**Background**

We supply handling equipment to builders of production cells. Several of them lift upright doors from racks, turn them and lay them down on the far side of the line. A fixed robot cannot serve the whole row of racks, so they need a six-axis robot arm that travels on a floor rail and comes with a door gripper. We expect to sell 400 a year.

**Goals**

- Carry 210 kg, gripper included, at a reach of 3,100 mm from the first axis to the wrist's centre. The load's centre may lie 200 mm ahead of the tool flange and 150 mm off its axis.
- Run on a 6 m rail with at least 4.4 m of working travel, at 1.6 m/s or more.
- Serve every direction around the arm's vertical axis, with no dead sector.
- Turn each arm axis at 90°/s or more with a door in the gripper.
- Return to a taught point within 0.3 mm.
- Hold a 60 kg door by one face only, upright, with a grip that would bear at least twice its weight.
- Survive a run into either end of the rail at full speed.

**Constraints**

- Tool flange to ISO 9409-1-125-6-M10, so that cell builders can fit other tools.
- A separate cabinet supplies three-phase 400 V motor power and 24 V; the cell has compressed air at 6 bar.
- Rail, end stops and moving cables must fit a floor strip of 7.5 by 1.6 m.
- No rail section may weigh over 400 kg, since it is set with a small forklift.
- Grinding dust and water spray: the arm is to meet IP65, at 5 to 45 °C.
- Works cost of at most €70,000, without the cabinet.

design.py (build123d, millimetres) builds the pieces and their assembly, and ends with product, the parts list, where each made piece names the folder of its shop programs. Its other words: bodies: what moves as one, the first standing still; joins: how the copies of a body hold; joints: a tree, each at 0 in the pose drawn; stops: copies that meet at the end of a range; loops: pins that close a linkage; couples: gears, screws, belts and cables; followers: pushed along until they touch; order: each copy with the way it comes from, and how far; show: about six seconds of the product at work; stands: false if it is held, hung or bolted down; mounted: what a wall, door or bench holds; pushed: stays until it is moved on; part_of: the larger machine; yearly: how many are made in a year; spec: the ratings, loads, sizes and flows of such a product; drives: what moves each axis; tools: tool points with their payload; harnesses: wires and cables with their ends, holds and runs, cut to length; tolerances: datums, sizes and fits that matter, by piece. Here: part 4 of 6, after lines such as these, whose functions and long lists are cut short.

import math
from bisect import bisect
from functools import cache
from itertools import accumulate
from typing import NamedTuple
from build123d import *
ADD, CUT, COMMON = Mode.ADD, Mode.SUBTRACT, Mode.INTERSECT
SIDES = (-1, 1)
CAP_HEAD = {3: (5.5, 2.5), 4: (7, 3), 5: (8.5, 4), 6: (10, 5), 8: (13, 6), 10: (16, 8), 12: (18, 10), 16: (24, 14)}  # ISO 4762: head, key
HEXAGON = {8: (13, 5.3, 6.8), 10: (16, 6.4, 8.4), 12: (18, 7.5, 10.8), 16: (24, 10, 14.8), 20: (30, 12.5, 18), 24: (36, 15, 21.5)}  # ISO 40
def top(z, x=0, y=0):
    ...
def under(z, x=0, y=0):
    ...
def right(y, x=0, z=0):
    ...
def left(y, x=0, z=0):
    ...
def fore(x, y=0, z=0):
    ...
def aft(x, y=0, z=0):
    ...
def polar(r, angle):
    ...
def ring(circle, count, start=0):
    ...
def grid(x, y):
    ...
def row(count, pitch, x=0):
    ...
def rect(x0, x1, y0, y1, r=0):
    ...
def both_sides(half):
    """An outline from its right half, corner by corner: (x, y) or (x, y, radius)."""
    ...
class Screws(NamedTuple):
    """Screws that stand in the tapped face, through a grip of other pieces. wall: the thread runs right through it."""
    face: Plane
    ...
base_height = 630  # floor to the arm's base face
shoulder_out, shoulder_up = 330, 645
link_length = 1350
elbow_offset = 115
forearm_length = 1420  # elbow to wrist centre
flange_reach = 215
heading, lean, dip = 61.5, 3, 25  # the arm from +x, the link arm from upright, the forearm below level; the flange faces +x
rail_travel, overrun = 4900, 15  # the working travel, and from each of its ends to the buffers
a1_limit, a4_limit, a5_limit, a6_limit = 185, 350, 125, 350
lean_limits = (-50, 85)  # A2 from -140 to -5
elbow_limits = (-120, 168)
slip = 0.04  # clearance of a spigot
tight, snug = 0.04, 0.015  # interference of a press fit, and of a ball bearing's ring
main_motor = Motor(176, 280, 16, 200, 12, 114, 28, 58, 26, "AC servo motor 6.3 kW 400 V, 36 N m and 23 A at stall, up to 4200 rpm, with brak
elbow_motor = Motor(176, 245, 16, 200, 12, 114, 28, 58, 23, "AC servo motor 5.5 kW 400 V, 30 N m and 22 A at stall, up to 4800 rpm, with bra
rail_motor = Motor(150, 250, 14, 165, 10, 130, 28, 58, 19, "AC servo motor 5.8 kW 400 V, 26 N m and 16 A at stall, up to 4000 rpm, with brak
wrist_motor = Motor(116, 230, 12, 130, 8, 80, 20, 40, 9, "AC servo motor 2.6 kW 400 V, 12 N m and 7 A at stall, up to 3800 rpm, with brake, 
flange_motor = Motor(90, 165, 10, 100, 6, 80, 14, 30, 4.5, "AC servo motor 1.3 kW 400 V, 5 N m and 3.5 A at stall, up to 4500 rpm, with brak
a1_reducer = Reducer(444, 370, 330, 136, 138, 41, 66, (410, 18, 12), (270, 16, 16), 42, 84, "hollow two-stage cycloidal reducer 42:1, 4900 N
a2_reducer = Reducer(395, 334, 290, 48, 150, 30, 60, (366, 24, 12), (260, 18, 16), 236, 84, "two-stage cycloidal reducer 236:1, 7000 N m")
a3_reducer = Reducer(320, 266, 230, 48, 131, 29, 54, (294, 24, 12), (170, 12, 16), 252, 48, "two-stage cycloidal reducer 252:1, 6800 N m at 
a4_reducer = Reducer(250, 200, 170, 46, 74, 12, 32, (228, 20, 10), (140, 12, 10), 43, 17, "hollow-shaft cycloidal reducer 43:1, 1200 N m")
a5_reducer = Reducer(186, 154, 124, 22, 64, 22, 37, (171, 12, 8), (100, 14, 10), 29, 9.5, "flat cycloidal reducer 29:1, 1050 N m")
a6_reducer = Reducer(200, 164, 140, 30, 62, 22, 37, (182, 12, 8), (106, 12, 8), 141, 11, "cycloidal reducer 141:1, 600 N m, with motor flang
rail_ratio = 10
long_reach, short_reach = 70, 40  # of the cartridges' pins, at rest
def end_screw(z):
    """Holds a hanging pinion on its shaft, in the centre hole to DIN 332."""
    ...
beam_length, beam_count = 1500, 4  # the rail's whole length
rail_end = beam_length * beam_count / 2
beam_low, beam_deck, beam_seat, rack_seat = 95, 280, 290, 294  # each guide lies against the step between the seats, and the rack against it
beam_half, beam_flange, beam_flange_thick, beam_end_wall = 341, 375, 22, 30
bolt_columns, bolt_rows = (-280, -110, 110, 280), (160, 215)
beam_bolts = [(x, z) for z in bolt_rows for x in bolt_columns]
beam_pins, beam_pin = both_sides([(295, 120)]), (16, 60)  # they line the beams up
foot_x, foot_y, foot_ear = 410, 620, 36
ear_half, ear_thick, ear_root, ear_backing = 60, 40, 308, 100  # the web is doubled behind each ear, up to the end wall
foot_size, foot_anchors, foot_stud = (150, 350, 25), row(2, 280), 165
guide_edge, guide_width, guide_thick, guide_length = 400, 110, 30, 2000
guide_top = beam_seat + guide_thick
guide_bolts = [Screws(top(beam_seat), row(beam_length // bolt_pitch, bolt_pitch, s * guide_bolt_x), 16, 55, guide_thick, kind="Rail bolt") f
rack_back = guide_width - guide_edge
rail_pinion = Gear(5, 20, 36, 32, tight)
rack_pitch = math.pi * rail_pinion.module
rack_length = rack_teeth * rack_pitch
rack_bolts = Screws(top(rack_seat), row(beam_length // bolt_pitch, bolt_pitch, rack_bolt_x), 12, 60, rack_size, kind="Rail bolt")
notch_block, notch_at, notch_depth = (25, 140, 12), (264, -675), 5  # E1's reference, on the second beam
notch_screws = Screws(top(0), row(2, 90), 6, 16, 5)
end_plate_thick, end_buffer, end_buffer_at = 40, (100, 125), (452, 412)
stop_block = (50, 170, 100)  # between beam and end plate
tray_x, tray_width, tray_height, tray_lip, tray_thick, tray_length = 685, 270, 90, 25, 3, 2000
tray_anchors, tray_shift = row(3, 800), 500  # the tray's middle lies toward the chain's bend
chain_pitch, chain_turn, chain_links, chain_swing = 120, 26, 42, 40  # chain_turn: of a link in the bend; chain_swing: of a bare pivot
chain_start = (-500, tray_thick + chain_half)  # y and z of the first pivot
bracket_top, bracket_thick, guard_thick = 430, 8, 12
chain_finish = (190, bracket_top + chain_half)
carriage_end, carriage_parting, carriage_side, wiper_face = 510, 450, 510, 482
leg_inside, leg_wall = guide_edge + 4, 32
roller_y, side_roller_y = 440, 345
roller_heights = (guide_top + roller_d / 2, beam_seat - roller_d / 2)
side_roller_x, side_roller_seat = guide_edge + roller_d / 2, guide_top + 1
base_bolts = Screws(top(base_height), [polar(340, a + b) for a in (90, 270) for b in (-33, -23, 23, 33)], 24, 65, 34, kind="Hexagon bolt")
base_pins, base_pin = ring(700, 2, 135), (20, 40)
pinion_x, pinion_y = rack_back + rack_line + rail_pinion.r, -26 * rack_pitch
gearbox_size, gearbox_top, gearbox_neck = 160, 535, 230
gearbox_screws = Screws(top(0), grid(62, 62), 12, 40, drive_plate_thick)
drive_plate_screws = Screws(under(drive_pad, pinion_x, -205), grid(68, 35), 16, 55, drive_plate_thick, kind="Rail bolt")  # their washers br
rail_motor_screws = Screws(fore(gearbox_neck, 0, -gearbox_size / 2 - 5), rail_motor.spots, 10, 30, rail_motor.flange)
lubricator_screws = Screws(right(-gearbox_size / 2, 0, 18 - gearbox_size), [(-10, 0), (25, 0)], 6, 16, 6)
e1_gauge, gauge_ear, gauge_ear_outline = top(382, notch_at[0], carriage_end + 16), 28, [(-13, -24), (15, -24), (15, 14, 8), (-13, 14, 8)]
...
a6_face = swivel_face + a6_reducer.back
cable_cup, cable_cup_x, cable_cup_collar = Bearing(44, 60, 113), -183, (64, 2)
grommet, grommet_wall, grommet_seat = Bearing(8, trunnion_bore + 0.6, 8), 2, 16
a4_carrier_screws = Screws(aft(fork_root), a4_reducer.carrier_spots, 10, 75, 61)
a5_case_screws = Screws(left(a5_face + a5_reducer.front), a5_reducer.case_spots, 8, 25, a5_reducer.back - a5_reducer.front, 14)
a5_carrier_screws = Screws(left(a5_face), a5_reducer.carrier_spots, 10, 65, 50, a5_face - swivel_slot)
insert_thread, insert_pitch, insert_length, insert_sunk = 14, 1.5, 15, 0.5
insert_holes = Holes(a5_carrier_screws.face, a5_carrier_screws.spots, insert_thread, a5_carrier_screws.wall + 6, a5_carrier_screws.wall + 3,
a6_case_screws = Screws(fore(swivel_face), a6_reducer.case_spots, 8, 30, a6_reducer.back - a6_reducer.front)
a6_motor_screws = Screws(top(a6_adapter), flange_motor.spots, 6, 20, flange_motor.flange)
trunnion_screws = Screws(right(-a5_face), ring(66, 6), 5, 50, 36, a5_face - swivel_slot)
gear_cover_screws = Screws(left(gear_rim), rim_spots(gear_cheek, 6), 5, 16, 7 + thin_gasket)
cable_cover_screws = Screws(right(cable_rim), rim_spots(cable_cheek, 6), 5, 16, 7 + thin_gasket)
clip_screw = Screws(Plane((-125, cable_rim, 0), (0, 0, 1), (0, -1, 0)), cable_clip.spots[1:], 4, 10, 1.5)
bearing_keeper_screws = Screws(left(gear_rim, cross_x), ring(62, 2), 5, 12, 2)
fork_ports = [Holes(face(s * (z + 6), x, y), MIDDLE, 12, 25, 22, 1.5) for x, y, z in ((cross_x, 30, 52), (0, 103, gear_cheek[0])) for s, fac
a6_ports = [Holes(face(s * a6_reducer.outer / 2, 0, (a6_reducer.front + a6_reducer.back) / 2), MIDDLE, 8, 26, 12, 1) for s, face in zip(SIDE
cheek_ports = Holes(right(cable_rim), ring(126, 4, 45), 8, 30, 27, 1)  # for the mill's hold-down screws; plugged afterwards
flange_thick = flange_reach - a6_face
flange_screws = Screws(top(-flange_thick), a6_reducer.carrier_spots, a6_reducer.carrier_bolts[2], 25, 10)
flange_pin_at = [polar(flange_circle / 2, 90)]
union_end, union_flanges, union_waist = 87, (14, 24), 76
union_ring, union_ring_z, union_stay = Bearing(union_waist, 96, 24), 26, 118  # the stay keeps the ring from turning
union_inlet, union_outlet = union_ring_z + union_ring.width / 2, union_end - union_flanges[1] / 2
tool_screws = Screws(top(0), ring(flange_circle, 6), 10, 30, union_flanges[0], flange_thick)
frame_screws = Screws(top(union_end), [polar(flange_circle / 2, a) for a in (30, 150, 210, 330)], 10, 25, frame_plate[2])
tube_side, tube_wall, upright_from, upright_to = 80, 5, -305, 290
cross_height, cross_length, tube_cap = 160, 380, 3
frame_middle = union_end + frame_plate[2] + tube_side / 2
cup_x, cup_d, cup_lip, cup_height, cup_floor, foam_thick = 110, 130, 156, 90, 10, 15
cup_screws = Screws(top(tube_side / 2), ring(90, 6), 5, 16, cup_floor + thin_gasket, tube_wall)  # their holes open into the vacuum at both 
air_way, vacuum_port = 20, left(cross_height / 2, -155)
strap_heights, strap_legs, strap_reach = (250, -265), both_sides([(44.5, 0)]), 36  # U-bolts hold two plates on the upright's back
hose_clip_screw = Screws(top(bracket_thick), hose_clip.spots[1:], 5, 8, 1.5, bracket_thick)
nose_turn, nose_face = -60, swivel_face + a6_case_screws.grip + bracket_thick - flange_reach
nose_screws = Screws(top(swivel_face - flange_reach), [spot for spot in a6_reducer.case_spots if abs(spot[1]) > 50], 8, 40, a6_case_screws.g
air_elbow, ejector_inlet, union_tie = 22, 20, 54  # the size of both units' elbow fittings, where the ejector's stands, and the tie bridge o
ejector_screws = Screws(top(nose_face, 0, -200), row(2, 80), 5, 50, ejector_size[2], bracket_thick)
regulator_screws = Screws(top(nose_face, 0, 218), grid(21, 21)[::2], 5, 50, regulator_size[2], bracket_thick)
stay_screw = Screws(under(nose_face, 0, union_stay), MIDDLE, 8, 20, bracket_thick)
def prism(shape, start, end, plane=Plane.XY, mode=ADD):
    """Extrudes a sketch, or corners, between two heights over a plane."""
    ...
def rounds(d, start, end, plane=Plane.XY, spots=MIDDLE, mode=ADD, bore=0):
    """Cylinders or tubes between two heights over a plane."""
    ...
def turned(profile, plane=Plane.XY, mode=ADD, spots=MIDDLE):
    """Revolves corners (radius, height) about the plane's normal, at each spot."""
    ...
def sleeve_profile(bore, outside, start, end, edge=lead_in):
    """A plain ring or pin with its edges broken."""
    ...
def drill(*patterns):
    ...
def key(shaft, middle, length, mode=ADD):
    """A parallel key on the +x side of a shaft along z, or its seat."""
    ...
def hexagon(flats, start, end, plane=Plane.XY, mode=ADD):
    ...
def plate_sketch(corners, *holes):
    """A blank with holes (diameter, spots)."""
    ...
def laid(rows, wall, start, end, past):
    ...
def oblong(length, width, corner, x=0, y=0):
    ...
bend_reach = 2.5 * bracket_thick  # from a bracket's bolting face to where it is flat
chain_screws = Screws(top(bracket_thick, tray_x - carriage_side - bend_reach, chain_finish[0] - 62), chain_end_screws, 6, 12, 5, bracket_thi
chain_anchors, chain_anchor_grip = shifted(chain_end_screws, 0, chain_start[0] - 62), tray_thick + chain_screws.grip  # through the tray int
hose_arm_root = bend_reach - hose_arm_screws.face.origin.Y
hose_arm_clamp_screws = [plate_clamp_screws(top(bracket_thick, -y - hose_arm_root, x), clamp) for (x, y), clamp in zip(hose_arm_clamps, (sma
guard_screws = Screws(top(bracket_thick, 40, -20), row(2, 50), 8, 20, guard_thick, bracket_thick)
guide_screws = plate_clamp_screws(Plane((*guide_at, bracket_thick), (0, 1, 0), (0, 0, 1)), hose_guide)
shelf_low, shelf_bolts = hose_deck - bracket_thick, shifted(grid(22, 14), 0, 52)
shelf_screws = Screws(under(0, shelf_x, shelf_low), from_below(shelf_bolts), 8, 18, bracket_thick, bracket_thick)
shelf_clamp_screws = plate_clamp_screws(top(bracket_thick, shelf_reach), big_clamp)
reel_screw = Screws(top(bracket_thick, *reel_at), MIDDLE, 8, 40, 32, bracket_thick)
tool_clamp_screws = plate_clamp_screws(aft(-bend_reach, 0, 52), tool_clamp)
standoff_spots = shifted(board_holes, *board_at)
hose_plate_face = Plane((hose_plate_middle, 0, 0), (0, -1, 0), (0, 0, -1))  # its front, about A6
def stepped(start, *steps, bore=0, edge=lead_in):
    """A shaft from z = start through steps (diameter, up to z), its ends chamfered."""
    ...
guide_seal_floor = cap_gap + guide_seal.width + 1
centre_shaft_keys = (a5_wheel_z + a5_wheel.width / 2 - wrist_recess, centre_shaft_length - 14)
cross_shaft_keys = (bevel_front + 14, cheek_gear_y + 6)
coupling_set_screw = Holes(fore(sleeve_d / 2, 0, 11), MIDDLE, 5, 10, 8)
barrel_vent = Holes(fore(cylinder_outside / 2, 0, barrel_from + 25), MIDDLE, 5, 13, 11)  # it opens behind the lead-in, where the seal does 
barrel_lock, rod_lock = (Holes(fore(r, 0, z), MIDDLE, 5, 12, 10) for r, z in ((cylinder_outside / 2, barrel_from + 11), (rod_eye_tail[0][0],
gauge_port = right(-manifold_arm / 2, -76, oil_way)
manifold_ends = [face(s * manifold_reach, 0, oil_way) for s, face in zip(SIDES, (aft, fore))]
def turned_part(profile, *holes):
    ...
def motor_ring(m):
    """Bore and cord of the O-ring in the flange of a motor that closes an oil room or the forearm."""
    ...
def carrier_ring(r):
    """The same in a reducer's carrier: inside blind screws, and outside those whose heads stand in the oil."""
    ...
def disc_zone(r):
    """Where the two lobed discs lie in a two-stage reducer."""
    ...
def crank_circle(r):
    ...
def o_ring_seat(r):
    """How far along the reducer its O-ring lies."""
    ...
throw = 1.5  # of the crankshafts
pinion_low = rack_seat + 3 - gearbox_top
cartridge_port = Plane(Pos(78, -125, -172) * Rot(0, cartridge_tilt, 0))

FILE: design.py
@cache
def make_union_ring():
    low, high = union_ring_z, union_ring_z + union_ring.width
    with BuildPart() as part:
        rounds(union_ring.outer, low, high)
        prism(oblong(30, 28, 3, -union_ring.outer / 2 + 9), low, high)  # inlet
        prism(rect(-10, 10, 0, union_stay + 10, 4), low + 6, high - 6)
        prism(rect(0, union_tie, -8, 8, 2), low, high)
        prism(rect(union_tie - 5, union_tie - 3, -3, 3), low, high, mode=CUT)
        rounds(16, nose_face, union_inlet, spots=[(0, union_stay)])
        rounds(union_ring.bore, low, high, mode=CUT)
        drill(stay_screw.tapped)
    return part.part


@cache
def make_u_bolt():
    """Its legs stand toward +z, and the tube that it holds lies under z = 0."""
    (x, _), low = strap_legs[0], -tube_side - 4
    with BuildPart() as bolt:
        with BuildLine(Plane.XZ):
            FilletPolyline((x, strap_reach), (x, low), (-x, low), (-x, strap_reach), radius=12)
        with BuildSketch(top(strap_reach, x)):
            Circle(4)
        sweep()
    return bolt.part


@cache
def make_standoff():
    with BuildPart() as standoff:
        hexagon(5.5, 0, board_gap)
        rounds(3, -panel_thick, 0)
        rounds(3, board_gap - 7, board_gap, mode=CUT)
    return standoff.part


@cache
def make_sword_pin():
    """Its upper end bears along x only, so that the distance between the two pins is free."""
    d, length = base_pin
    with BuildPart() as pin:
        turned(stepped(0, (d + tight, 22), (d - slip, length)))
        for s in SIDES:
            prism([(x, s * y) for x, y in both_sides([(0, 7), (d / 2, 1.5), (d / 2, d)])], 22, length, mode=CUT)
    return pin.part


@cache
def make_tray_anchor():
    return turned_part(stepped(-tray_thick, (8, 0), (18, 4)))


@cache
def make_key():
    with BuildPart() as part:
        key(shaft_bearing.bore, 0, key_length)
    return part.part


@cache
def make_pin(d, start, end):
    return turned_part(sleeve_profile(0, d, start, end, 0.6))


@cache
def make_cap_screw(d, length):
    head, socket = CAP_HEAD[d]
    with BuildPart() as screw:
        turned(stepped(-length, (d, 0), (head, d), edge=min(0.1 * d, 0.6)))
        hexagon(socket, 0.45 * d, d, mode=CUT)
    return screw.part


@cache
def make_hexagon_bolt(d, length, washer=0):
    flats, head, _ = HEXAGON[d]
    with BuildPart() as bolt:
        hexagon(flats, washer, washer + head)
        turned([(0, 0), (flats, 0), (flats, washer + head - 0.29 * flats), (flats / 2 - 0.3, washer + head), (0, washer + head)], mode=COMMON)
        turned(sleeve_profile(0, d, -length, washer + 1, 0.6))
        if washer:
            rounds(2.4 * d, 0, washer)
    return bolt.part


def make_rail_bolt(d, length):
    return make_hexagon_bolt(d, length, d / 4)


@cache
def make_nut(d, height):
    with BuildPart() as nut:
        hexagon(HEXAGON[d][0], 0, height)
        rounds(d, 0, height, mode=CUT)
    return nut.part


@cache
def make_resolver_board():
    with BuildPart() as board:
        prism(plate_sketch(oblong(*board_size[:2], 0), (3.2, board_holes)), 0, board_size[2])
    return board.part




def way(frame, x=0, y=0, z=0):
    return (frame * Pos(x, y, z)).position - frame.position


def point(frame, x=0, y=0, z=0):
    return (frame * Pos(x, y, z)).position


def on(frame, face, turn=0, z=0):
    return frame * face.location * Pos(0, 0, z) * Rot(0, 0, turn)


def meshing(wheel, turn, mate, toward):
    """How far a mate that stands at the angle toward must be turned to mesh with a wheel."""
    return toward + 180 + 180 / mate.teeth + (toward - turn) * wheel.teeth / mate.teeth


FLOOR = Pos(0, 0, 0)
BASE = Pos(0, 0, base_height)
COLUMN = BASE * Rot(0, 0, heading)
LINK = COLUMN * Pos(shoulder_out, 0, shoulder_up) * Rot(0, lean, 0)
FOREARM = LINK * Pos(0, 0, link_length) * Rot(0, dip - lean, 0)
WRIST = on(FOREARM, fore(wrist_face, 0, elbow_offset))
aim = way(FOREARM.inverse(), 1)
roll, tilt = math.degrees(math.atan2(-aim.Y, aim.Z)), -math.degrees(math.acos(aim.X))
FORK = FOREARM * Pos(forearm_length, 0, elbow_offset) * Rot(roll, 0, 0)
SWIVEL = FORK * Rot(0, tilt, 0)
TOOL = fore(*point(SWIVEL, flange_reach)).location
spin = -math.degrees(math.atan2(way(SWIVEL, y=1).Z, way(SWIVEL, y=1).Y))
GEARBOX = Pos(pinion_x, pinion_y, gearbox_top)
PANEL = on(BASE, panel_screws.face, z=gasket_thick)
BOARD = on(PANEL, under(-board_gap, *board_at))
PIVOT, EYE = on(COLUMN, right(balancer_y, pivot_x, pivot_z)), on(LINK, right(balancer_y, eye_x, eye_z))
balancer_length = (EYE.position - PIVOT.position).length
bellows_length = round(balancer_length - rod_eye_shank - manifold_from - manifold_thick) - 2
CYLINDER = Plane(PIVOT.position, way(COLUMN, y=1).cross(EYE.position - PIVOT.position), EYE.position - PIVOT.position).location
ROD = CYLINDER * Pos(0, 0, balancer_length - rod_eye_shank)
MANIFOLD = CYLINDER * Pos(0, 0, manifold_from)
CHAIN_BRACKET = Pos(carriage_side + bend_reach, 0, bracket_top - bracket_thick)
HOSE_ARM = COLUMN * Pos(0, -hose_arm_root, hose_arm_top - bracket_thick) * Rot(0, 0, -90)
ELBOW_PLATE = on(FOREARM, right(elbow_plate_screws.face.origin.Y + bracket_thick))
HOSE_SHELF = FOREARM * Pos(shelf_x, elbow_plate_screws.face.origin.Y + bracket_thick + bend_reach, shelf_low) * Rot(0, 0, 90)
HATCH = on(FOREARM, hatch_screws.face, z=thin_gasket)
NOSE = on(SWIVEL, fore(flange_reach), nose_turn)
HOSE_PLATE = NOSE * Pos(0, 0, nose_face) * hose_plate_face.location.inverse()
STRAPS = [on(TOOL, under(frame_middle - tube_side / 2, 0, y), 180) for y in strap_heights]
CROSS_TUBES = [TOOL * Pos(0, y, frame_middle) * Rot(0, 0, turn) for y, turn in ((upright_to + cross_height / 2, 0), (upright_from - cross_height / 2, 180))]
CUPS = [tube * Pos(s * cup_x, 0, 0) for tube in CROSS_TUBES for s in SIDES]

CASES = {"A1": on(COLUMN, top(a1_face)), "A2": on(LINK, right(a2_face)), "A3": on(FOREARM, left(a3_face)),
         "A4": on(FOREARM, aft(forearm_length + fork_root, 0, elbow_offset)), "A5": on(FORK, left(a5_face)), "A6": on(SWIVEL, aft(a6_face))}
CARRIERS = {"A1": on(BASE, top(a1_face)), "A2": on(COLUMN, right(a2_face, shoulder_out, shoulder_up)), "A3": on(LINK, left(a3_face, 0, link_length)),
            "A4": on(FORK, aft(fork_root)), "A5": on(SWIVEL, left(a5_face)), "A6": on(TOOL, under(-flange_thick))}
MOTORS = {"E1": on(GEARBOX, rail_motor_screws.face, -90), "A1": on(COLUMN, a1_motor_screws.face, -90), "A2": on(COLUMN, a2_motor_screws.face, 90),
          "A3": on(FOREARM, a3_motor_screws.face), "A4": on(FOREARM, wrist_motor_screws[0].face, 180), "A5": on(FOREARM, wrist_motor_screws[1].face, 180),
          "A6": on(CASES["A6"], a6_motor_screws.face, -90)}
MOTOR_TYPES = dict(zip(MOTORS, (rail_motor, main_motor, main_motor, elbow_motor, wrist_motor, wrist_motor, flange_motor)))
A1_ROTOR = on(COLUMN, a1_motor_screws.face, meshing(a1_wheel, 0, a1_pinion, a1_motor_angle))
CENTRE = WRIST * Rot(0, 0, roll)
LINES = {axis: WRIST * Pos(x, y) * Rot(0, 0, meshing(a5_wheel, roll, wrist_pinion, math.degrees(math.atan2(y, x)))) for axis, (x, y) in zip(("A4", "A5"), pinion_spots)}
cross_turn = 180 / bevel.teeth
idler_turn = meshing(cheek_pinion, cross_turn, cheek_idler, 0)
CROSS, IDLER = on(FORK, left(0, cross_x), cross_turn), on(FORK, left(0, idler_x), idler_turn)
A5_INPUT = on(FORK, left(0), meshing(cheek_idler, idler_turn, cheek_wheel, 0))


def chain_turns(travel):
    """The angle at each pivot of the energy chain when the carriage has moved so far."""
    def laid(start, total):
        turns = [chain_turn * max(0, min(k + 0.5, start + total / chain_turn) - max(k - 0.5, start)) for k in range(chain_links)]
        steps = [polar(chain_pitch, a) for a in accumulate(turns)]
        return turns, chain_start[0] + sum(s[0] for s in steps) - chain_finish[0] - travel, chain_start[1] + sum(s[1] for s in steps) - chain_finish[1]

    start, total = chain_links / 2, 185
    for _ in range(200):
        turns, far, high = laid(start, total)
        start, total = start - far / (4 * chain_pitch), total + high / 100
    return turns


CHAIN = list(accumulate(chain_turns(0)[1:], lambda at, turn: at * Pos(0, chain_pitch) * Rot(turn, 0, 0), initial=Pos(tray_x, *chain_start)))
ROLLERS = [*(face(s * leg_inside, t * roller_y, z).location for s, face in zip(SIDES, (fore, aft)) for t in SIDES for z in roller_heights),
           *(on(FLOOR, under(side_roller_seat, x, y), 90) for x, y in grid(side_roller_x, side_roller_y))]
ECCENTRIC = (2, 4, 6, 8, 10, 11)
BEAMS = [Pos(*at) for at in row(beam_count, beam_length)]
FEET = [beam * Pos(s * foot_x, y) for beam, y in [(BEAMS[0], -foot_y), *((b, foot_y) for b in BEAMS)] for s in SIDES]
ENDS = [on(Rot(0, 0, turn), right(-rail_end)) for turn in (0, 180)]
TRAYS = [Pos(x, y + tray_shift) for x, y in row(beam_count * beam_length // tray_length, tray_length, tray_x)]
SPLICES = [on(beam, right(beam_length / 2 - beam_end_wall)) for beam in BEAMS[:-1]]

# ---------------------------------------------------------------- order of assembly, which also gives each copy its place and its body

# Screws in reducers, motors and shaft ends are of class 12.9, and are set with thread locker, which also seals them.
# The M10 screws that bear on aluminium or stand in it are tightened to 48 N m only; those of the A5 carrier, in their steel inserts, to 80 N m.
places, bodies, joins = {}, {"rail": []}, []
UP, ALONG = Vector(0, 0, 1), Vector(0, 1, 0)


def fit(piece, body_name, *where):
    """Books copies of a piece on a body, and gives their names."""
    first = len(places.setdefault(piece, []))
    places[piece] += where
    names = [f"{piece}-{first + k + 1}" for k in range(len(where))]
    bodies.setdefault(body_name, []).extend(names)
    return names


def place_of(copy):
    piece, _, number = copy.rpartition("-")
    return places[piece][int(number) - 1]


def put(names, source=None, travel=0, **joined):
    """A step. source: the way it comes from, or 1 or -1 for the first copy's own z. press, weld, glue, clamp or snap name what the first copy is joined to."""
    joins.extend([names[0], other, how] for how, other in joined.items())
    if source is None:
        return {"put": names}
    return {"put": names, "from": way(place_of(names[0]), z=source) if isinstance(source, int) else source, "travel": travel}


def group(name, steps, source, travel):
    return [{"group": name, "steps": steps}, {"put": ["@" + name], "from": source, "travel": travel}]


def screwed(screws, body_name, *frames):
    seats = [on(frame, screws.face, z=screws.grip) * Pos(*spot) for frame in frames for spot in screws.spots]
    return put(fit(f"{screws.kind} M{screws.d}x{screws.length}", body_name, *seats), 1, screws.length + 2)


def plugged(ports, body_name, frame, piece="Oil plug"):
    return put(fit(piece, body_name, *(on(frame, ports.face) * Pos(*spot) for spot in ports.spots)), 1, 30)


def taper_plugs(ports, piece, body_name, frame, sunk=0.5):
    return [put(fit(piece, body_name, *(on(frame, port.face, z=-sunk) * Pos(*spot) for spot in port.spots)), 1, 15) for port in ports]


def gauged(face, body_name, frame, piece="Gauge cartridge"):
    return put(fit(piece, body_name, on(frame, face)), 1, long_reach + 2)


def secured(z, body_name, frame):
    return [put(fit("Shaft washer", body_name, on(frame, under(z))), 1, 10), screwed(end_screw(z), body_name, frame)]


def one_by_one(step):
    return [{**step, "put": [name]} for name in step["put"]]


def clamped(screws, piece, body_name, frame):
    return [put(fit(piece, body_name, on(frame, screws.face)), 1, 20), screwed(screws, body_name, frame)]


def bearing(piece, at, inner, outer):
    """Both rings of a bearing; inner and outer are each (body, the copy that it sits on)."""
    rings = [fit(f"{piece} {side}", body_name, at)[0] for side, (body_name, _) in (("inner", inner), ("outer", outer))]
    joins.extend([name, seat, "press"] for name, (_, seat) in zip(rings, (inner, outer)) if seat)
    return rings


def motor(axis, body_name, rotor_at=None):
    return fit(f"{axis} motor", body_name, MOTORS[axis]) + fit(f"{axis} rotor", f"{axis} rotor", rotor_at or MOTORS[axis])


def o_ring(axis, r, body_name):
    return put(fit(f"{axis} O-ring", body_name, CASES[axis] * Pos(0, 0, o_ring_seat(r))), -1 if r is a5_reducer else 1, r.length)


def face_seal(size, body_name, frame):
    return put(fit("O-ring {}x{}".format(*size), body_name, frame * Pos(0, 0, 0.4 * size[1])), -1, 80)


def main_reducer(axis, r, case_body, carrier_body):
    (low, high), at = disc_zone(r), CARRIERS[axis]
    return (fit(f"{axis} pin ring", case_body, CASES[axis]) + fit(f"{axis} output seal", case_body, CASES[axis] * Pos(0, 0, 15)) + fit(f"{axis} carrier", carrier_body, at)
            + fit(f"{axis} main bearing", carrier_body, on(at, under(low)), on(at, top(high)))
            + fit(f"{axis} cycloid disc", carrier_body, at * Pos(-throw, 0, low), at * Pos(throw, 0, (low + high) / 2))
            + fit(f"{axis} crankshaft", carrier_body, *(at * Pos(*spot) for spot in ring(crank_circle(r), 3))))


def wrist_reducer(axis, case_body, carrier_body, input_body, input_at):
    return fit(f"{axis} case", case_body, CASES[axis]) + fit(f"{axis} carrier", carrier_body, CARRIERS[axis]) + fit(f"{axis} input", input_body, input_at)


def rail_steps():
    steps = [put(fit("Foot plate", "rail", *FEET)),
             put(fit("Floor anchor", "rail", *(foot * Pos(*spot, foot_size[2]) for foot in FEET for spot in foot_anchors)), UP, 120),
             put(fit("Levelling stud", "rail", *(foot * Pos(0, 0, foot_stud) for foot in FEET)), UP, 30),
             put(fit("Nut M24", "rail", *(foot * Pos(0, 0, beam_low - HEXAGON[24][2]) for foot in FEET)), UP, 90)]
    steps += [put(fit("Beam", "rail", beam), UP, 300) for beam in BEAMS]
    steps += [put(fit("Beam pin", "rail", splice * Pos(*spot, -beam_pin[1])), 1, beam_pin[1] + 2, press=f"Beam-{k}") for k, splice in enumerate(SPLICES, 1) for spot in beam_pins]
    steps.append(put(fit("Nut M24", "rail", *(foot * Pos(0, 0, beam_low + ear_thick) for foot in FEET)), UP, 60))
    steps += bolted(SPLICES, 2 * beam_end_wall, 90)
    steps += [put(fit("Guide bar", "rail", *(Rot(0, 0, turn) * Pos(guide_edge - guide_width / 2, y, beam_seat) for turn in (0, 180))), UP, 50)
              for _, y in row(beam_count * beam_length // guide_length, guide_length)]
    steps += [screwed(bolts, "rail", *BEAMS) for bolts in guide_bolts]
    steps += [put(fit("Rack", "rail", Pos(rack_back, s * rack_length / 2, rack_seat)), UP, 60) for s in SIDES]  # a mating rack is clamped across their joint while they are bolted
    block = BEAMS[1] * Pos(*notch_at, rack_seat)
    return steps + [screwed(rack_bolts, "rail", *BEAMS), *clamped(notch_screws, "Notch block", "rail", block)]


def bolted(frames, grip, length):
    seats = [frame * Pos(*spot) for frame in frames for spot in beam_bolts]
    return [put(fit(f"Hexagon bolt M20x{length}", "rail", *seats), 1, length + 2), put(fit("Nut M20", "rail", *(on(seat, under(-grip)) for seat in seats)), 1, 40)]


def carriage_steps():
    steps = [put(fit("Carriage", "carriage", FLOOR)), gauged(e1_gauge, "carriage", FLOOR)]
    for k, at in enumerate(ROLLERS, 1):
        stud, roller = ("Eccentric stud", "Eccentric roller") if k in ECCENTRIC else ("Roller stud", "Track roller")
        steps += [put(fit(stud, "carriage", at) + fit(roller, f"roller {k}", at), 1, 150 if k > 8 else 60), put(fit("Roller nut", "carriage", on(at, under(-leg_wall))), 1, 20)]
    drive = [put(fit("Gearbox", "carriage", GEARBOX) + fit("Gearbox output", "E1 pinion", GEARBOX) + fit("Gearbox input", "E1 rotor", MOTORS["E1"])),
             put(fit("Rail pinion", "E1 pinion", GEARBOX * Pos(0, 0, pinion_low)), -1, 50, press="Gearbox output-1"), *secured(pinion_low, "E1 pinion", GEARBOX),
             put(motor("E1", "carriage")[::-1], 1, 70), screwed(rail_motor_screws, "carriage", GEARBOX),
             put(fit("Drive plate", "carriage", GEARBOX), 1, 20), screwed(gearbox_screws, "carriage", GEARBOX),
             put(fit("Lubricator", "carriage", GEARBOX), -ALONG, 60), screwed(lubricator_screws, "carriage", GEARBOX),
             put(fit("Grease cartridge", "carriage", on(GEARBOX, cartridge_port)), 1, 20)]
    steps += [put(fit(pin, "carriage", Pos(*spot, base_height - 22) * Rot(0, 0, 45)), UP, 30, press="Carriage-1") for pin, spot in zip(("Base pin", "Sword pin"), base_pins)]
    steps = [*group("carriage", steps, ALONG, rail_end + 700), {"group": "rail drive", "steps": drive},
             {"put": ["@rail drive"], "path": [[20, 0, 0], [0, -600, 0], [0, 0, 300]]}, {**screwed(drive_plate_screws, "carriage", FLOOR), "path": [[0, 0, -150], [200, 0, 0], [0, 900, 0], [0, 0, 400]]}]
    for turn, screws in zip((0, 180), carriage_wiper_screws):
        for piece, y, thick in (("Wiper", wiper_face, wiper_felt), ("Wiper holder", wiper_face + wiper_felt, wiper_plate)):
            steps.append(put(fit(piece, "carriage", on(Rot(0, 0, turn), right(-y)), on(Rot(0, 0, turn + 180), right(y + thick))), 1, 20))
        steps.append(screwed(screws, "carriage", FLOOR))
    for end in ENDS:
        plate = end * Pos(0, 0, stop_block[2])
        steps += [put(fit("Stop block", "rail", *(end * Pos(x, 0) for x in bolt_columns)), 1, 30), put(fit("End plate", "rail", plate), 1, 30),
                  *bolted([plate * Pos(0, 0, end_plate_thick)], end_plate_thick + stop_block[2] + beam_end_wall, 200),
                  put(fit("End buffer", "rail", *(on(plate, under(0, *spot)) for spot in both_sides([end_buffer_at]))), 1, 35)]
    return steps

def column_steps():
    dog = on(COLUMN, dog_face)
    beside_dog = a1_case_screws._replace(spots=[spot for spot in a1_case_screws.spots if math.dist(spot, polar(dog_nose[0], -stop_angle)) > dog_half])
    gearing = [put(main_reducer("A1", a1_reducer, "column", "carriage") + fit("A1 input", "A1 wheel", CASES["A1"])), o_ring("A1", a1_reducer, "column"),
               face_seal(carrier_ring(a1_reducer), "carriage", CARRIERS["A1"]),
               put(fit("A1 wheel", "A1 wheel", COLUMN * Pos(0, 0, a1_wheel_z)), UP, 30), screwed(a1_wheel_screws, "A1 wheel", CASES["A1"]),
               put(fit("Column", "column", COLUMN), UP, 200), screwed(beside_dog, "column", COLUMN), put(fit("Stop dog", "column", dog), 1, 50), screwed(dog_screws, "column", dog)]
    panel = [put(fit("Connector panel", "carriage", PANEL)),
             put(fit("Power socket", "carriage", on(PANEL, power_socket_screws.face)), 1, 30), screwed(power_socket_screws, "carriage", PANEL),
             *(put(fit(piece, "carriage", PANEL * Pos(*at, panel_thick)), 1, 30)
               for piece, at in (("Data socket", data_socket_at), ("Resolver socket", rail_socket_at), ("Signal socket", signal_socket_at), ("Air union", air_union_at))),
             put(fit("Panel nut", "carriage", *(on(PANEL, under(0, *at)) for at in (data_socket_at, rail_socket_at, signal_socket_at, air_union_at))), 1, 20),
             put(fit("Hexagon bolt M8x25", "carriage", on(PANEL, under(0, *earth_stud_at))), 1, 30), put(fit("Nut M8", "carriage", PANEL * Pos(*earth_stud_at, panel_thick)), 1, 30),
             put(fit("Standoff", "carriage", *(on(PANEL, under(0, *at)) for at in standoff_spots)), 1, 10),
             put(fit("Resolver board", "carriage", BOARD), 1, 20), screwed(Screws(top(0), board_holes, 3, 6, board_size[2]), "carriage", BOARD)]
    steps = [put(fit("Base", "carriage", BASE)),
             {**put(fit("Cable seal", "carriage", on(BASE, fore(cable_seal_x))), press="Base-1"), "path": [[-140, 0, 0], [0, 0, -170]]},
             put(fit("Tube seal", "carriage", BASE * Pos(0, 0, a1_face - tube_seal.width)), UP, 30, press="Base-1"),
             *taper_plugs(a1_drain[:1], "Taper plug", "carriage", BASE, 4), *(put(fit("Axis buffer", "carriage", on(BASE, face)), 1, 20) for face in a1_buffer_faces),
             gauged(a1_gauge, "carriage", BASE, "Short gauge cartridge"), put(fit("Drag ring", "drag ring", BASE * Pos(0, 0, drag_seat) * Rot(0, 0, stop_angle)), UP, 150),
             *group("A1 gearing", gearing, UP, 150), screwed(a1_carrier_screws, "carriage", BASE),
             put(fit("Cable tube", "column", COLUMN * Pos(0, 0, deck)), UP, 560, press="Column-1"),
             *clamped(base_clamp_screws[0], "Loom clamp", "carriage", BASE), *clamped(base_clamp_screws[1], "Air line clamp", "carriage", BASE),
             put(fit("Panel gasket", "carriage", on(BASE, panel_screws.face)), 1, 10), *group("panel", panel, way(PANEL, z=1), 60), screwed(panel_screws, "carriage", BASE)]
    return [*group("base and column", steps, UP, 100),
            *one_by_one(put(fit("Washer M24", "carriage", *(BASE * Pos(*spot, foot_thick) for spot in base_bolts.spots)), UP, 10)), *one_by_one(screwed(base_bolts, "carriage", FLOOR)),
            *group("A1 drive", [put(motor("A1", "column", A1_ROTOR)), put(fit("A1 pinion", "A1 rotor", A1_ROTOR * Pos(0, 0, -main_motor.reach)), -1, 40, press="A1 rotor-1"),
                                *secured(-main_motor.reach, "A1 rotor", A1_ROTOR), face_seal(motor_ring(main_motor), "column", MOTORS["A1"])], UP, 400),
            screwed(a1_motor_screws, "column", COLUMN), plugged(column_oil_ports, "column", COLUMN),
            put(fit("Pivot pin", "column", on(COLUMN, right(pivot_face, pivot_x, pivot_z))), 1, 80, press="Column-1"),
            *(put(fit("Axis buffer", "column", on(COLUMN, face)), 1, 20) for face in a2_buffer_faces)]


def arm_steps():
    outward = way(COLUMN, y=-1)
    link = [put(fit("Link arm", "link arm", LINK)),
            *group("A2 gearing", [put(main_reducer("A2", a2_reducer, "link arm", "column")), o_ring("A2", a2_reducer, "link arm"),
                                  face_seal(carrier_ring(a2_reducer), "column", CARRIERS["A2"])], -outward, 220), screwed(a2_case_screws, "link arm", LINK),
            plugged(link_oil_ports, "link arm", LINK), gauged(a2_gauge, "link arm", LINK)]
    forearm = [put(fit("Forearm", "forearm", FOREARM)),
               *group("A3 gearing", [put(main_reducer("A3", a3_reducer, "forearm", "link arm")), o_ring("A3", a3_reducer, "forearm"),
                                     face_seal(carrier_ring(a3_reducer), "link arm", CARRIERS["A3"])], outward, 170), screwed(a3_case_screws, "forearm", FOREARM),
               *(put(fit("Axis buffer", "forearm", on(FOREARM, face)), 1, 20) for face in a3_buffer_faces), plugged(forearm_oil_ports, "forearm", FOREARM, "Filling plug"),
               gauged(a3_gauge, "forearm", FOREARM), *taper_plugs([forearm_hold_downs], "Large taper plug", "forearm", FOREARM)]
    steps = [*group("link arm", link, outward, 200), screwed(a2_carrier_screws, "column", COLUMN), *group("forearm", forearm, -outward, 100), screwed(a3_carrier_screws, "link arm", LINK)]
    for axis, body_name, frame, screws, at in (("A2", "column", COLUMN, a2_motor_screws, CARRIERS["A2"]), ("A3", "forearm", FOREARM, a3_motor_screws, CASES["A3"])):
        drive = [put(motor(axis, body_name, on(frame, screws.face))), face_seal(motor_ring(MOTOR_TYPES[axis]), body_name, MOTORS[axis]),
                 put(fit(f"{axis} input", f"{axis} rotor", at), outward, 70, press=f"{axis} rotor-1")]
        steps += [*group(f"{axis} drive", drive, -outward, 320), screwed(screws, body_name, frame)]
    return steps


def balancer_steps():
    ahead, outward = way(CYLINDER, z=1), way(COLUMN, y=-1)
    rod = [put(fit("Piston rod", "balancer rod", ROD)),
           *({"put": fit("Piston seal" if size is piston_seal else "Guide band", "balancer rod", ROD * Pos(0, 0, z - rod_length)), "in_place": "opened"} for size, z in piston_rings)]
    bellows = [put(fit("Bellows", "balancer", MANIFOLD * Pos(0, 0, manifold_thick)), press="Manifold-1"),
               *(put(fit(piece, "balancer", MANIFOLD * Pos(0, 0, manifold_thick + z)), s, 10, clamp="Bellows-1")
                 for s, piece, z in zip(SIDES, ("Collar clamp", "Cuff clamp"), (0.5, bellows_length - ear_clip_width - 0.5)))]
    steps = [put(fit("Manifold", "balancer", MANIFOLD)), put(fit("Barrel", "balancer", CYLINDER), -1, 20, weld="Manifold-1"),
             put(fit("Rod bush", "balancer", MANIFOLD * Pos(0, 0, manifold_top - rod_bush.width)), 1, 30, press="Manifold-1"),
             put(fit("Rod seal", "balancer", on(MANIFOLD, under(seal_floor))), 1, 350, press="Manifold-1"),
             *group("piston", rod, -ahead, 520), put(fit("Rear eye", "balancer", CYLINDER * Rot(0, 0, 180)), -1, 30),
             put(fit("Set screw", "balancer", on(CYLINDER, barrel_lock.face, z=-3)), 1, 12), put(fit("Breather", "balancer", on(CYLINDER, barrel_vent.face)), 1, 8),
             *group("bellows", bellows, ahead, 160),
             put(fit("Rod eye", "balancer rod", on(CYLINDER, under(balancer_length))), -1, 40),
             put(fit("Set screw", "balancer rod", on(place_of("Rod eye-1"), rod_lock.face, z=-3)), 1, 12),
             put(fit("Accumulator", "balancer", *(on(MANIFOLD, under(0, s * accumulator_offset)) for s in SIDES)), 1, 20),
             put(fit("Pressure gauge", "balancer", on(MANIFOLD, gauge_port)), 1, 20),
             *(put(fit(piece, "balancer", on(MANIFOLD, face)), 1, 20) for piece, face in zip(("Filling coupling", "Burst disc"), manifold_ends)),  # it is pumped up once both pins are in
             put(bearing("Pivot bearing", PIVOT * Pos(0, 0, -rear_bearing.width / 2), ("column", None), ("balancer", "Rear eye-1")), 1, 70),
             put(bearing("Eye bearing", EYE * Pos(0, 0, -rod_bearing.width / 2), ("link arm", None), ("balancer rod", "Rod eye-1")), 1, 60)]
    pivot_end, pin_end = PIVOT * Pos(0, 0, rear_bearing.width / 2), on(LINK, keeper_screws.face)
    inner, outer = (on(PIVOT, face(s * (rear_eye_width / 2 + eye_play))) for s, face in zip(SIDES, (under, top)))
    return [put(fit("Thrust washer", "column", inner), outward, 60),
            {"group": "balancer", "steps": steps}, {"put": ["@balancer"], "turn": {"at": PIVOT.position, "axis": -outward, "angle": 10}, "from": outward, "travel": 150},
            put(fit("Thrust washer", "column", outer), outward, 20), put(fit("Pivot keeper", "column", pivot_end), 1, 30), screwed(pivot_screw, "column", COLUMN),
            put(fit("Eye shim", "link arm", *(on(EYE, face(s * eye_ring / 2)) for s, face in zip(SIDES, (under, top)))), way(LINK, x=-1), 90),
            put(fit("Eye pin", "link arm", pin_end), 1, 140), put(fit("Eye keeper", "link arm", pin_end), 1, 20),
            screwed(pin_screws, "link arm", pin_end), screwed(keeper_screws, "link arm", LINK)]


def covered(side, screws):
    return [put(fit(f"{side} gasket", "fork", on(FORK, screws.face)), 1, 40), put(fit(f"{side} cover", "fork", on(FORK, screws.face, z=thin_gasket)), 1, 40), screwed(screws, "fork", FORK)]


def wrist_steps():
    ahead, across, nose = way(WRIST, z=1), way(FORK, y=1), way(TOOL, z=1)
    centre, cross, key_way = "A5 centre shaft", "A5 cross shaft", lambda frame: way(frame, 1)
    a6 = [put(wrist_reducer("A6", "swivel", "flange", "A6 rotor", CASES["A6"] * Rot(0, 0, -90))), o_ring("A6", a6_reducer, "swivel"),
          *group("A6 servo", [put(motor("A6", "swivel")), face_seal(motor_ring(flange_motor), "swivel", MOTORS["A6"])], -nose, 40), screwed(a6_motor_screws, "swivel", CASES["A6"]),
          *taper_plugs(a6_ports, "Small taper plug", "swivel", CASES["A6"])]
    beside_plates = a6_case_screws._replace(face=nose_screws.face, spots=[spot for spot in a6_case_screws.spots if spot not in nose_screws.spots])
    # The inserts are run in on a mandrel, wet with high-strength thread locker, which locks and seals them.
    inserts = [on(SWIVEL, insert_holes.face, z=-insert_sunk - insert_length) * Pos(*spot) for spot in insert_holes.spots]
    swivel = [put(fit("Swivel housing", "swivel", SWIVEL)), put(fit("Thread insert", "swivel", *inserts), 1, 25), *group("A6 drive", a6, nose, 240), screwed(beside_plates, "swivel", NOSE),
              put(fit("Tool flange", "flange", TOOL), 1, 20), screwed(flange_screws, "flange", TOOL)]
    cross_shaft = [put(fit("Cross shaft", cross, CROSS)),
                   *(put(bearing("Shaft bearing", CROSS * Pos(0, 0, z), (cross, "Cross shaft-1"), ("fork", "Fork-1")), s, 60) for s, z in zip(SIDES, (bevel_mount, gear_rim - shaft_bearing.width))),
                   put(fit("Key", cross, *(CROSS * Pos(0, 0, z) for z in cross_shaft_keys)), key_way(CROSS), 20)]
    trunnion = [put(fit("Trunnion", "swivel", on(SWIVEL, trunnion_screws.face))),
                put(bearing("Trunnion bearing", on(FORK, left(cable_rim)), ("swivel", "Trunnion-1"), ("fork", "Fork-1")), 1, 40)]
    idler = [put(fit("Cheek idler", "A5 idler", IDLER * Pos(0, 0, cheek_gear_y))),
             put(bearing("Idler bearing", IDLER * Pos(0, 0, gear_rim + 10), ("fork", "Idler pin-1"), ("A5 idler", "Cheek idler-1")), 1, 20),
             put(fit("Circlip 40", "A5 idler", IDLER * Pos(0, 0, cheek_gear_y + idler_clip_z)), 1, 10, snap="Cheek idler-1")]
    centre_shaft = [put(fit("Centre shaft", centre, CENTRE * Pos(0, 0, wrist_recess))),
                    put(bearing("Shaft bearing", on(FORK, aft(cross_x - bevel_mount)), (centre, "Centre shaft-1"), ("fork", "A4 carrier-1")), -1, 60),
                    put(fit("Key", centre, CENTRE * Pos(0, 0, wrist_recess + centre_shaft_keys[1])), key_way(CENTRE), 20),
                    put(fit("Bevel gear", centre, on(FORK, aft(cross_x), 180)), -1, 60, press="Centre shaft-1")]
    a4 = [put(wrist_reducer("A4", "forearm", "fork", "A4 wheel", CARRIERS["A4"] * Rot(0, 0, 180))), o_ring("A4", a4_reducer, "forearm"),
          put(fit("A4 wheel", "A4 wheel", CENTRE * Pos(0, 0, a4_wheel_z)), -1, 30, press="A4 input-1"), *group("centre shaft", centre_shaft, ahead, 200),
          put(fit("Key", centre, CENTRE * Pos(0, 0, wrist_recess + centre_shaft_keys[0])), key_way(CENTRE), 20),
          put(fit("A5 wheel", centre, CENTRE * Pos(0, 0, a5_wheel_z)), -1, 80, press="Centre shaft-1"), face_seal(carrier_ring(a4_reducer), "fork", CARRIERS["A4"])]
    hand = [put(fit("Fork", "fork", FORK)),
            {**put(fit("Bevel gear", cross, CROSS), press="Cross shaft-1"), "path": [across * -40, ahead * -130]}, *group("cross shaft", cross_shaft, across, 110),
            put(fit("Bearing keeper", "fork", on(FORK, bearing_keeper_screws.face)), 1, 40), screwed(bearing_keeper_screws, "fork", FORK),
            put(fit("Cable cup", "fork", on(FORK, right(cable_rim, cable_cup_x))), 1, 120, glue="Fork-1"),  # the guide tube lines it up before the sealing compound sets
            *group("A4 gearing", a4, -ahead, 70), screwed(a4_carrier_screws, "fork", FORK), *group("swivel", swivel, nose, 220),
            *group("A5 gearing", [put(wrist_reducer("A5", "fork", "swivel", "A5 input", A5_INPUT * Pos(0, 0, a5_face))), o_ring("A5", a5_reducer, "fork"),
                                  face_seal(carrier_ring(a5_reducer), "swivel", CARRIERS["A5"])], across, 80),
            screwed(a5_case_screws, "fork", FORK), screwed(a5_carrier_screws, "swivel", SWIVEL), *group("trunnion", trunnion, -across, 50), screwed(trunnion_screws, "swivel", SWIVEL),
            put(fit("Idler pin", "fork", IDLER * Pos(0, 0, gear_rim)), 1, 40, press="Fork-1"), *group("idler", idler, across, 30),
            put(fit("Circlip 17", "fork", IDLER * Pos(0, 0, gear_rim + 22)), 1, 10, snap="Idler pin-1"),
            put(fit("Cheek pinion", cross, CROSS * Pos(0, 0, cheek_gear_y)), 1, 30, press="Cross shaft-1"),
            put(fit("Cheek wheel", "A5 input", A5_INPUT * Pos(0, 0, cheek_gear_y)), 1, 30, press="A5 input-1"),
            *covered("Gear", gear_cover_screws), *taper_plugs(fork_ports, "Taper plug", "fork", FORK, 7), *taper_plugs([cheek_ports], "Small taper plug", "fork", FORK, 14)]
    steps = [put(fit("Wrist body", "forearm", WRIST)), *taper_plugs(wrist_ports, "Taper plug", "forearm", WRIST),
             put(fit("Wrist pin", "forearm", WRIST * Pos(*wrist_pin_at[0], -8)), -1, 15, press="Wrist body-1")]
    for k, (axis, line) in enumerate(LINES.items(), 1):
        rotor, seats = f"{axis} rotor", [(f"{axis} rotor", f"{axis} pinion-1"), ("forearm", "Wrist body-1")]
        pinion = [put(fit(f"{axis} pinion", rotor, line)), put(bearing("Pinion bearing", line * Pos(0, 0, wrist_recess + pinion_bearing.width + pinion_spacer), *seats), -1, 90),
                  put(fit("Spacer sleeve", "forearm", line * Pos(0, 0, wrist_recess + pinion_bearing.width)), -1, 80, glue="Wrist body-1"),
                  put(fit("Pinion seal", "forearm", line * Pos(0, 0, pinion_seal_z)), -1, 80, press=f"Spacer sleeve-{k}"),
                  put(bearing("Pinion bearing", line * Pos(0, 0, wrist_recess), *seats), -1, 70),
                  put(fit("Circlip 20", rotor, line * Pos(0, 0, wrist_recess - 1.2)), -1, 50, snap=f"{axis} pinion-1")]
        steps += group(f"{axis} pinion", pinion, -ahead, 120)
    cap_at = WRIST * Pos(0, 0, wrist_recess - cap_thick)
    cap = [put(fit("Bearing cap", "forearm", cap_at)), put(fit("Guide bush", "forearm", cap_at), -1, 10, press="Bearing cap-1")]
    tube_at = on(FORK, aft(cable_cup_x - cable_cup.bore / 2 + 2))
    guide = [put(fit("Guide tube", "fork", tube_at)), *(put(fit("Edge bush", "fork", at), -1, 12, press="Guide tube-1") for at in (tube_at, on(tube_at, under(guide_tube[2]))))]
    steps += [*group("hand", hand, ahead, 180), screwed(hand_screws, "forearm", WRIST),
              put(fit("Centre seal", "forearm", WRIST * Pos(0, 0, centre_seal_z)), -1, 60, press="Wrist body-1"),
              put(bearing("Shaft bearing", WRIST * Pos(0, 0, wrist_recess + cap_gap), (centre, "Centre shaft-1"), ("forearm", "Wrist body-1")), -1, 60),
              put(fit("Guide seal", centre, CENTRE * Pos(0, 0, wrist_recess + guide_seal_floor - guide_seal.width)), -1, 20, press="Centre shaft-1"),
              *group("guide", guide, -ahead, 270), *group("cap", cap, -ahead, 30), screwed(cap_screws, "forearm", WRIST),
              put(fit("Grommet", "swivel", on(SWIVEL, trunnion_screws.face, z=grommet_seat)), 1, 30, press="Trunnion-1"), *clamped(clip_screw, "Cable clip", "fork", FORK)]
    joins.append(["Guide tube-1", "Cable cup-1", "glue"])
    extension = [put(fit("Arm extension", "forearm", WRIST)), put(fit("Wrist pin", "forearm", WRIST * Pos(*wrist_pin_at[0], -8 - extension_length)), -1, 15, press="Arm extension-1")]
    steps += [*group("extension", extension, -ahead, 60), screwed(wrist_screws, "forearm", WRIST)]
    steps = [*group("wrist", steps, ahead, 60), *one_by_one(screwed(extension_screws, "forearm", FOREARM))]
    for axis, line, screws in zip(LINES, LINES.values(), wrist_motor_screws):
        rotor, start = f"{axis} rotor", line * Pos(0, 0, long_shaft_from - wrist_face)
        ends = [on(start, under(sleeve_length / 2)), start * Pos(0, 0, long_shaft_length - sleeve_length / 2)]
        tube = fit("Connecting shaft", rotor, start * Pos(0, 0, stub_length))
        shaft = [put(tube), *(put(fit("Shaft stub", rotor, at), -1, 30, weld=tube[0]) for at in (start, on(start, under(long_shaft_length)))),
                 *(put(fit("Coupling", rotor, at), 1, 30) for at in ends),
                 put(fit("Set screw", rotor, *(on(at, coupling_set_screw.face) for at in ends)), 1, 10)]
        servo = [put(motor(axis, "forearm", on(line, under(motor_wall - wrist_face)))), face_seal(motor_ring(wrist_motor), "forearm", MOTORS[axis])]
        steps += [*group(f"{axis} shaft", shaft, -ahead, 1150), put(fit("Wave spring", rotor, start * Pos(0, 0, -spring_room)), -1, 50),
                  *group(f"{axis} servo", servo, -ahead, 60), screwed(screws, "forearm", FOREARM)]
    return steps


def hatch_steps():
    post = on(HATCH, under(0, *hatch_post_at))
    cover = [put(fit("Hatch cover", "forearm", HATCH)), put(fit("Clip post", "forearm", post), 1, 20),
             put(fit("Nut M10", "forearm", HATCH * Pos(*hatch_post_at, panel_thick)), 1, 20), *clamped(post_clip_screw, "Cable clip", "forearm", post)]
    for piece, at in hatch_sockets.items():
        cover += [put(fit(piece, "forearm", on(HATCH, under(0, *at))), 1, 30), put(fit("Panel nut", "forearm", HATCH * Pos(*at, panel_thick)), 1, 20)]
    return [put(fit("Hatch gasket", "forearm", on(FOREARM, hatch_screws.face)), 1, 10), *group("hatch", cover, way(HATCH, z=1), 120), screwed(hatch_screws, "forearm", FOREARM)]


def gripper_steps():
    out = way(TOOL, z=1)
    frame = [put(fit("Upright", "flange", TOOL * Pos(0, 0, frame_middle))), put(fit("Frame flange", "flange", TOOL * Pos(0, 0, union_end)), -1, 20, weld="Upright-1")]
    for k, tube in enumerate(CROSS_TUBES, 1):
        frame.append(put(fit("Cross tube", "flange", tube), way(tube, y=1), 20, weld="Upright-1"))
        frame += [put(fit("Tube end", "flange", on(tube, face(s * cross_length / 2))), 1, 10, weld=f"Cross tube-{k}") for s, face in zip(SIDES, (aft, fore))]
    steps = [put(fit("Flange pin", "flange", TOOL * Pos(*flange_pin_at[0], -12)), 1, 20, press="Tool flange-1"),
             put(fit("Hose plate", "swivel", HOSE_PLATE), out, 60), put(fit("Ejector plate", "swivel", NOSE * Pos(0, 0, nose_face - bracket_thick)), out, 60), screwed(nose_screws, "swivel", NOSE),
             *clamped(ejector_screws, "Ejector", "swivel", NOSE), *clamped(regulator_screws, "Filter regulator", "swivel", NOSE),
             put(fit("Union shaft", "flange", TOOL) + fit("Union ring", "swivel", NOSE), out, 30), screwed(tool_screws, "flange", TOOL), screwed(stay_screw, "swivel", NOSE),
             *group("frame", frame, out, 30), screwed(frame_screws, "flange", TOOL),
             *(put(fit(piece, "flange", *(on(cup, cup_screws.face, z=z) for cup in CUPS)), out, 20) for piece, z in (("Cup gasket", 0), ("Suction cup", thin_gasket))),
             screwed(cup_screws, "flange", *CUPS)]
    steps += [put(fit("Foam ring", "flange", on(cup, cup_screws.face, z=thin_gasket + cup_height)), out, 20, glue=f"Suction cup-{k}") for k, cup in enumerate(CUPS, 1)]
    for strap in STRAPS:
        steps += [put(fit("U-bolt", "flange", strap), -1, 130), put(fit("Strap plate", "flange", strap), 1, strap_reach + 2),
                  put(fit("Nut M8", "flange", *(strap * Pos(*leg, bracket_thick) for leg in strap_legs)), 1, strap_reach)]
    steps += [*clamped(hose_clip_screw, "Hose clip", "flange", STRAPS[0]), put(fit("Vacuum gauge", "flange", on(STRAPS[1], hose_clip_screw.face)), 1, 8)]
    return steps + [put(fit(piece, "flange", on(tube, vacuum_port)), 1, 20) for piece, tube in zip(("Vacuum fitting", "Blanking plug"), CROSS_TUBES)]


def dress_steps():
    steps = [put(fit("Hose arm", "column", HOSE_ARM), way(COLUMN, y=-1), 20), screwed(hose_arm_screws, "column", COLUMN),
             put(fit("Hose guard", "column", HOSE_ARM * Pos(0, 0, bracket_thick)), way(COLUMN, y=-1), 20), screwed(guard_screws, "column", HOSE_ARM),
             put(fit("Elbow plate", "forearm", ELBOW_PLATE), -1, 20), screwed(elbow_plate_screws, "forearm", FOREARM),
             put(fit("Hose shelf", "forearm", HOSE_SHELF), way(FOREARM, y=1), 20), screwed(shelf_screws, "forearm", ELBOW_PLATE)]
    for screws, piece, body_name, frame in (
            (hose_arm_clamp_screws[0], "Harness clamp", "column", HOSE_ARM), (hub_clamp_screws, "Harness clamp", "link arm", LINK), (side_clamp_screws, "Harness clamp", "forearm", FOREARM),
            (hose_arm_clamp_screws[1], "Hose clamp", "column", HOSE_ARM), *((s, "Hose clamp", "link arm", LINK) for s in link_clamp_screws),
            (top_clamp_screws, "Hose clamp", "forearm", FOREARM), (shelf_clamp_screws, "Hose clamp", "forearm", HOSE_SHELF), (guide_screws, "Hose guide", "forearm", ELBOW_PLATE),
            (reel_screw, "Hose reel", "forearm", ELBOW_PLATE), (tool_clamp_screws, "Tool hose clamp", "swivel", HOSE_PLATE)):
        steps += clamped(screws, piece, body_name, frame)
    return steps + [put(fit("Harness post", "column", on(COLUMN, face)), 1, 16) for face in column_posts]

def chain_steps():
    steps = [put(fit("Chain tray", "rail", tray), UP, 100) for tray in TRAYS]
    steps += [put(fit("Tray anchor", "rail", *(tray * Pos(*spot, tray_thick) for tray in TRAYS for spot in tray_anchors)), UP, 60),
              put(fit("Chain bracket", "carriage", CHAIN_BRACKET), Vector(1, 0, 0), 30), screwed(chain_bracket_screws, "carriage", FLOOR)]
    links = [name for k, at in enumerate(CHAIN, 1) for name in fit("Chain link", f"chain {k}", at)]
    ends = fit("Chain fixed end", "rail", Pos(tray_x, *chain_start)) + fit("Chain moving end", "carriage", Pos(tray_x, *chain_finish))
    return steps + [*one_by_one({"put": [ends[0], *links, ends[1]], "in_place": "opened"}),
                    put(fit("Chain anchor", "rail", *(Pos(tray_x + x, y, chain_anchor_grip) for x, y in chain_anchors)), UP, 60), screwed(chain_screws, "carriage", CHAIN_BRACKET)]


order = [*rail_steps(), *carriage_steps(), *column_steps(), *arm_steps(), *wrist_steps(), *gripper_steps(), *balancer_steps(), *dress_steps(), *hatch_steps(), *chain_steps(),
         *covered("Cable", cable_cover_screws),
         put(fit("Lid gasket", "carriage", on(BASE, lid_screws.face)), UP, 10), put(fit("Box lid", "carriage", on(BASE, lid_screws.face, z=gasket_thick)), UP, 10),
         screwed(lid_screws, "carriage", BASE), put(fit("Nut M8", "carriage", PANEL * Pos(*earth_stud_at, panel_thick + 8.5)), 1, 30)]  # the last nut clamps the earth lead's ring

# ---------------------------------------------------------------- joints and gear trains


def hinge(name, parent, frame, limits=None, now=0, moves=None):
    """About the frame's z; limits are the controller's, and now is where it stands."""
    joint = {"name": name, "type": "hinge", "on": parent, "moves": moves or name, "at": frame.position, "axis": way(frame, z=1)}
    return {**joint, "range": [limit - now for limit in limits]} if limits else joint


def couple(follows, drive, ratio, follower, driver, unit=False):
    return {"follows": follows, "drive": drive, "ratio": ratio, "between": [follower + "-1" * ("-" not in follower), driver + "-1" * ("-" not in driver)], **({"unit": True} if unit else {})}


def balancer_span(angle):
    return (point(COLUMN * Pos(shoulder_out, 0, shoulder_up) * Rot(0, angle, 0), eye_x, balancer_y, eye_z) - PIVOT.position).length


joints = [
    {"name": "E1", "type": "slide", "on": "rail", "moves": "carriage", "at": [0, 0, guide_top], "axis": ALONG, "range": [s * (rail_travel / 2 + overrun) for s in SIDES]},
    hinge("A1", "carriage", CASES["A1"], (180 - a1_limit, 180 + a1_limit), heading, "column"),
    hinge("A2", "column", on(LINK, left(0)), lean_limits, lean, "link arm"),
    hinge("A3", "link arm", on(FOREARM, left(0)), elbow_limits, 90 + dip - lean, "forearm"),
    hinge("A4", "forearm", on(FORK, fore(fork_root)), (-a4_limit, a4_limit), roll, "fork"),
    hinge("A5", "fork", on(FORK, left(0)), (-a5_limit, a5_limit), tilt, "swivel"),
    hinge("A6", "swivel", TOOL, (-a6_limit, a6_limit), spin, "flange"),
    hinge("E1 pinion", "carriage", GEARBOX), hinge("E1 rotor", "carriage", MOTORS["E1"]),
    hinge("A1 wheel", "column", CASES["A1"]), hinge("A1 rotor", "column", A1_ROTOR),
    hinge("A2 rotor", "column", MOTORS["A2"]), hinge("A3 rotor", "forearm", MOTORS["A3"]),
    hinge("A4 wheel", "forearm", WRIST), hinge("A4 rotor", "forearm", LINES["A4"]),
    hinge("A5 input", "fork", A5_INPUT), hinge("A5 idler", "fork", IDLER), hinge("A5 cross shaft", "fork", CROSS),
    hinge("A5 centre shaft", "fork", WRIST), hinge("A5 rotor", "forearm", LINES["A5"]), hinge("A6 rotor", "swivel", TOOL),
    hinge("drag ring", "carriage", place_of("Drag ring-1"), (-drag_swing, drag_swing)), hinge("balancer", "column", PIVOT),
    {"name": "balancer rod", "type": "slide", "on": "balancer", "moves": "balancer rod", "at": ROD.position, "axis": way(ROD, z=1),
     "range": [balancer_span(0) - balancer_length - 1, balancer_span(lean_limits[1]) - balancer_length + 1]},
    *(hinge(f"roller {k}", "carriage", at) for k, at in enumerate(ROLLERS, 1)),
    # The links' own stops allow 0 to 28 degrees, and within them the chain follows to 2,540 either way, where the moving end's pivot has swung 13 degrees.
    *({**hinge(f"chain {k}", f"chain {k - 1}" if k > 1 else "rail", at * Rot(0, 90, 0), (-chain_turn * (k > 1), chain_swing), turn), "limp": True} for k, (at, turn) in enumerate(zip(CHAIN, chain_turns(0)), 1))]
loops = [{"between": ["balancer rod", "link arm"], "at": EYE.position, "axis": way(EYE, z=1)},
         {"between": [f"chain {chain_links}", "carriage"], "at": [tray_x, *chain_finish], "axis": [1, 0, 0]}]
couples = [
    couple("E1 pinion", "E1", 360 / (rail_pinion.teeth * rack_pitch), "Rail pinion", "Rack"),  # it runs on both racks in turn
    couple("E1 rotor", "E1 pinion", rail_ratio, "Gearbox input", "Gearbox output", True),
    couple("A1 wheel", "A1", -a1_reducer.ratio, "A1 input", "A1 carrier", True),
    couple("A1 rotor", "A1 wheel", -a1_wheel.teeth / a1_pinion.teeth, "A1 pinion", "A1 wheel"),
    couple("A2 rotor", "A2", a2_reducer.ratio, "A2 input", "A2 pin ring", True),
    couple("A3 rotor", "A3", -a3_reducer.ratio, "A3 input", "A3 carrier", True),
    couple("A4 wheel", "A4", -a4_reducer.ratio, "A4 input", "A4 carrier", True),
    couple("A4 rotor", "A4 wheel", -a4_wheel.teeth / wrist_pinion.teeth, "A4 pinion", "A4 wheel"),
    couple("A5 input", "A5", -a5_reducer.ratio, "A5 input", "A5 carrier", True),
    couple("A5 idler", "A5 input", -cheek_wheel.teeth / cheek_idler.teeth, "Cheek idler", "Cheek wheel"),
    couple("A5 cross shaft", "A5 idler", -cheek_idler.teeth / cheek_pinion.teeth, "Cheek pinion", "Cheek idler"),
    couple("A5 centre shaft", "A5 cross shaft", 1, "Bevel gear-1", "Bevel gear-2"),
    couple("A5 rotor", "A5 centre shaft", -a5_wheel.teeth / wrist_pinion.teeth, "A5 pinion", "A5 wheel"),  # the motor also turns three times what A4 does
    couple("A6 rotor", "A6", -a6_reducer.ratio, "A6 input", "A6 carrier", True)]
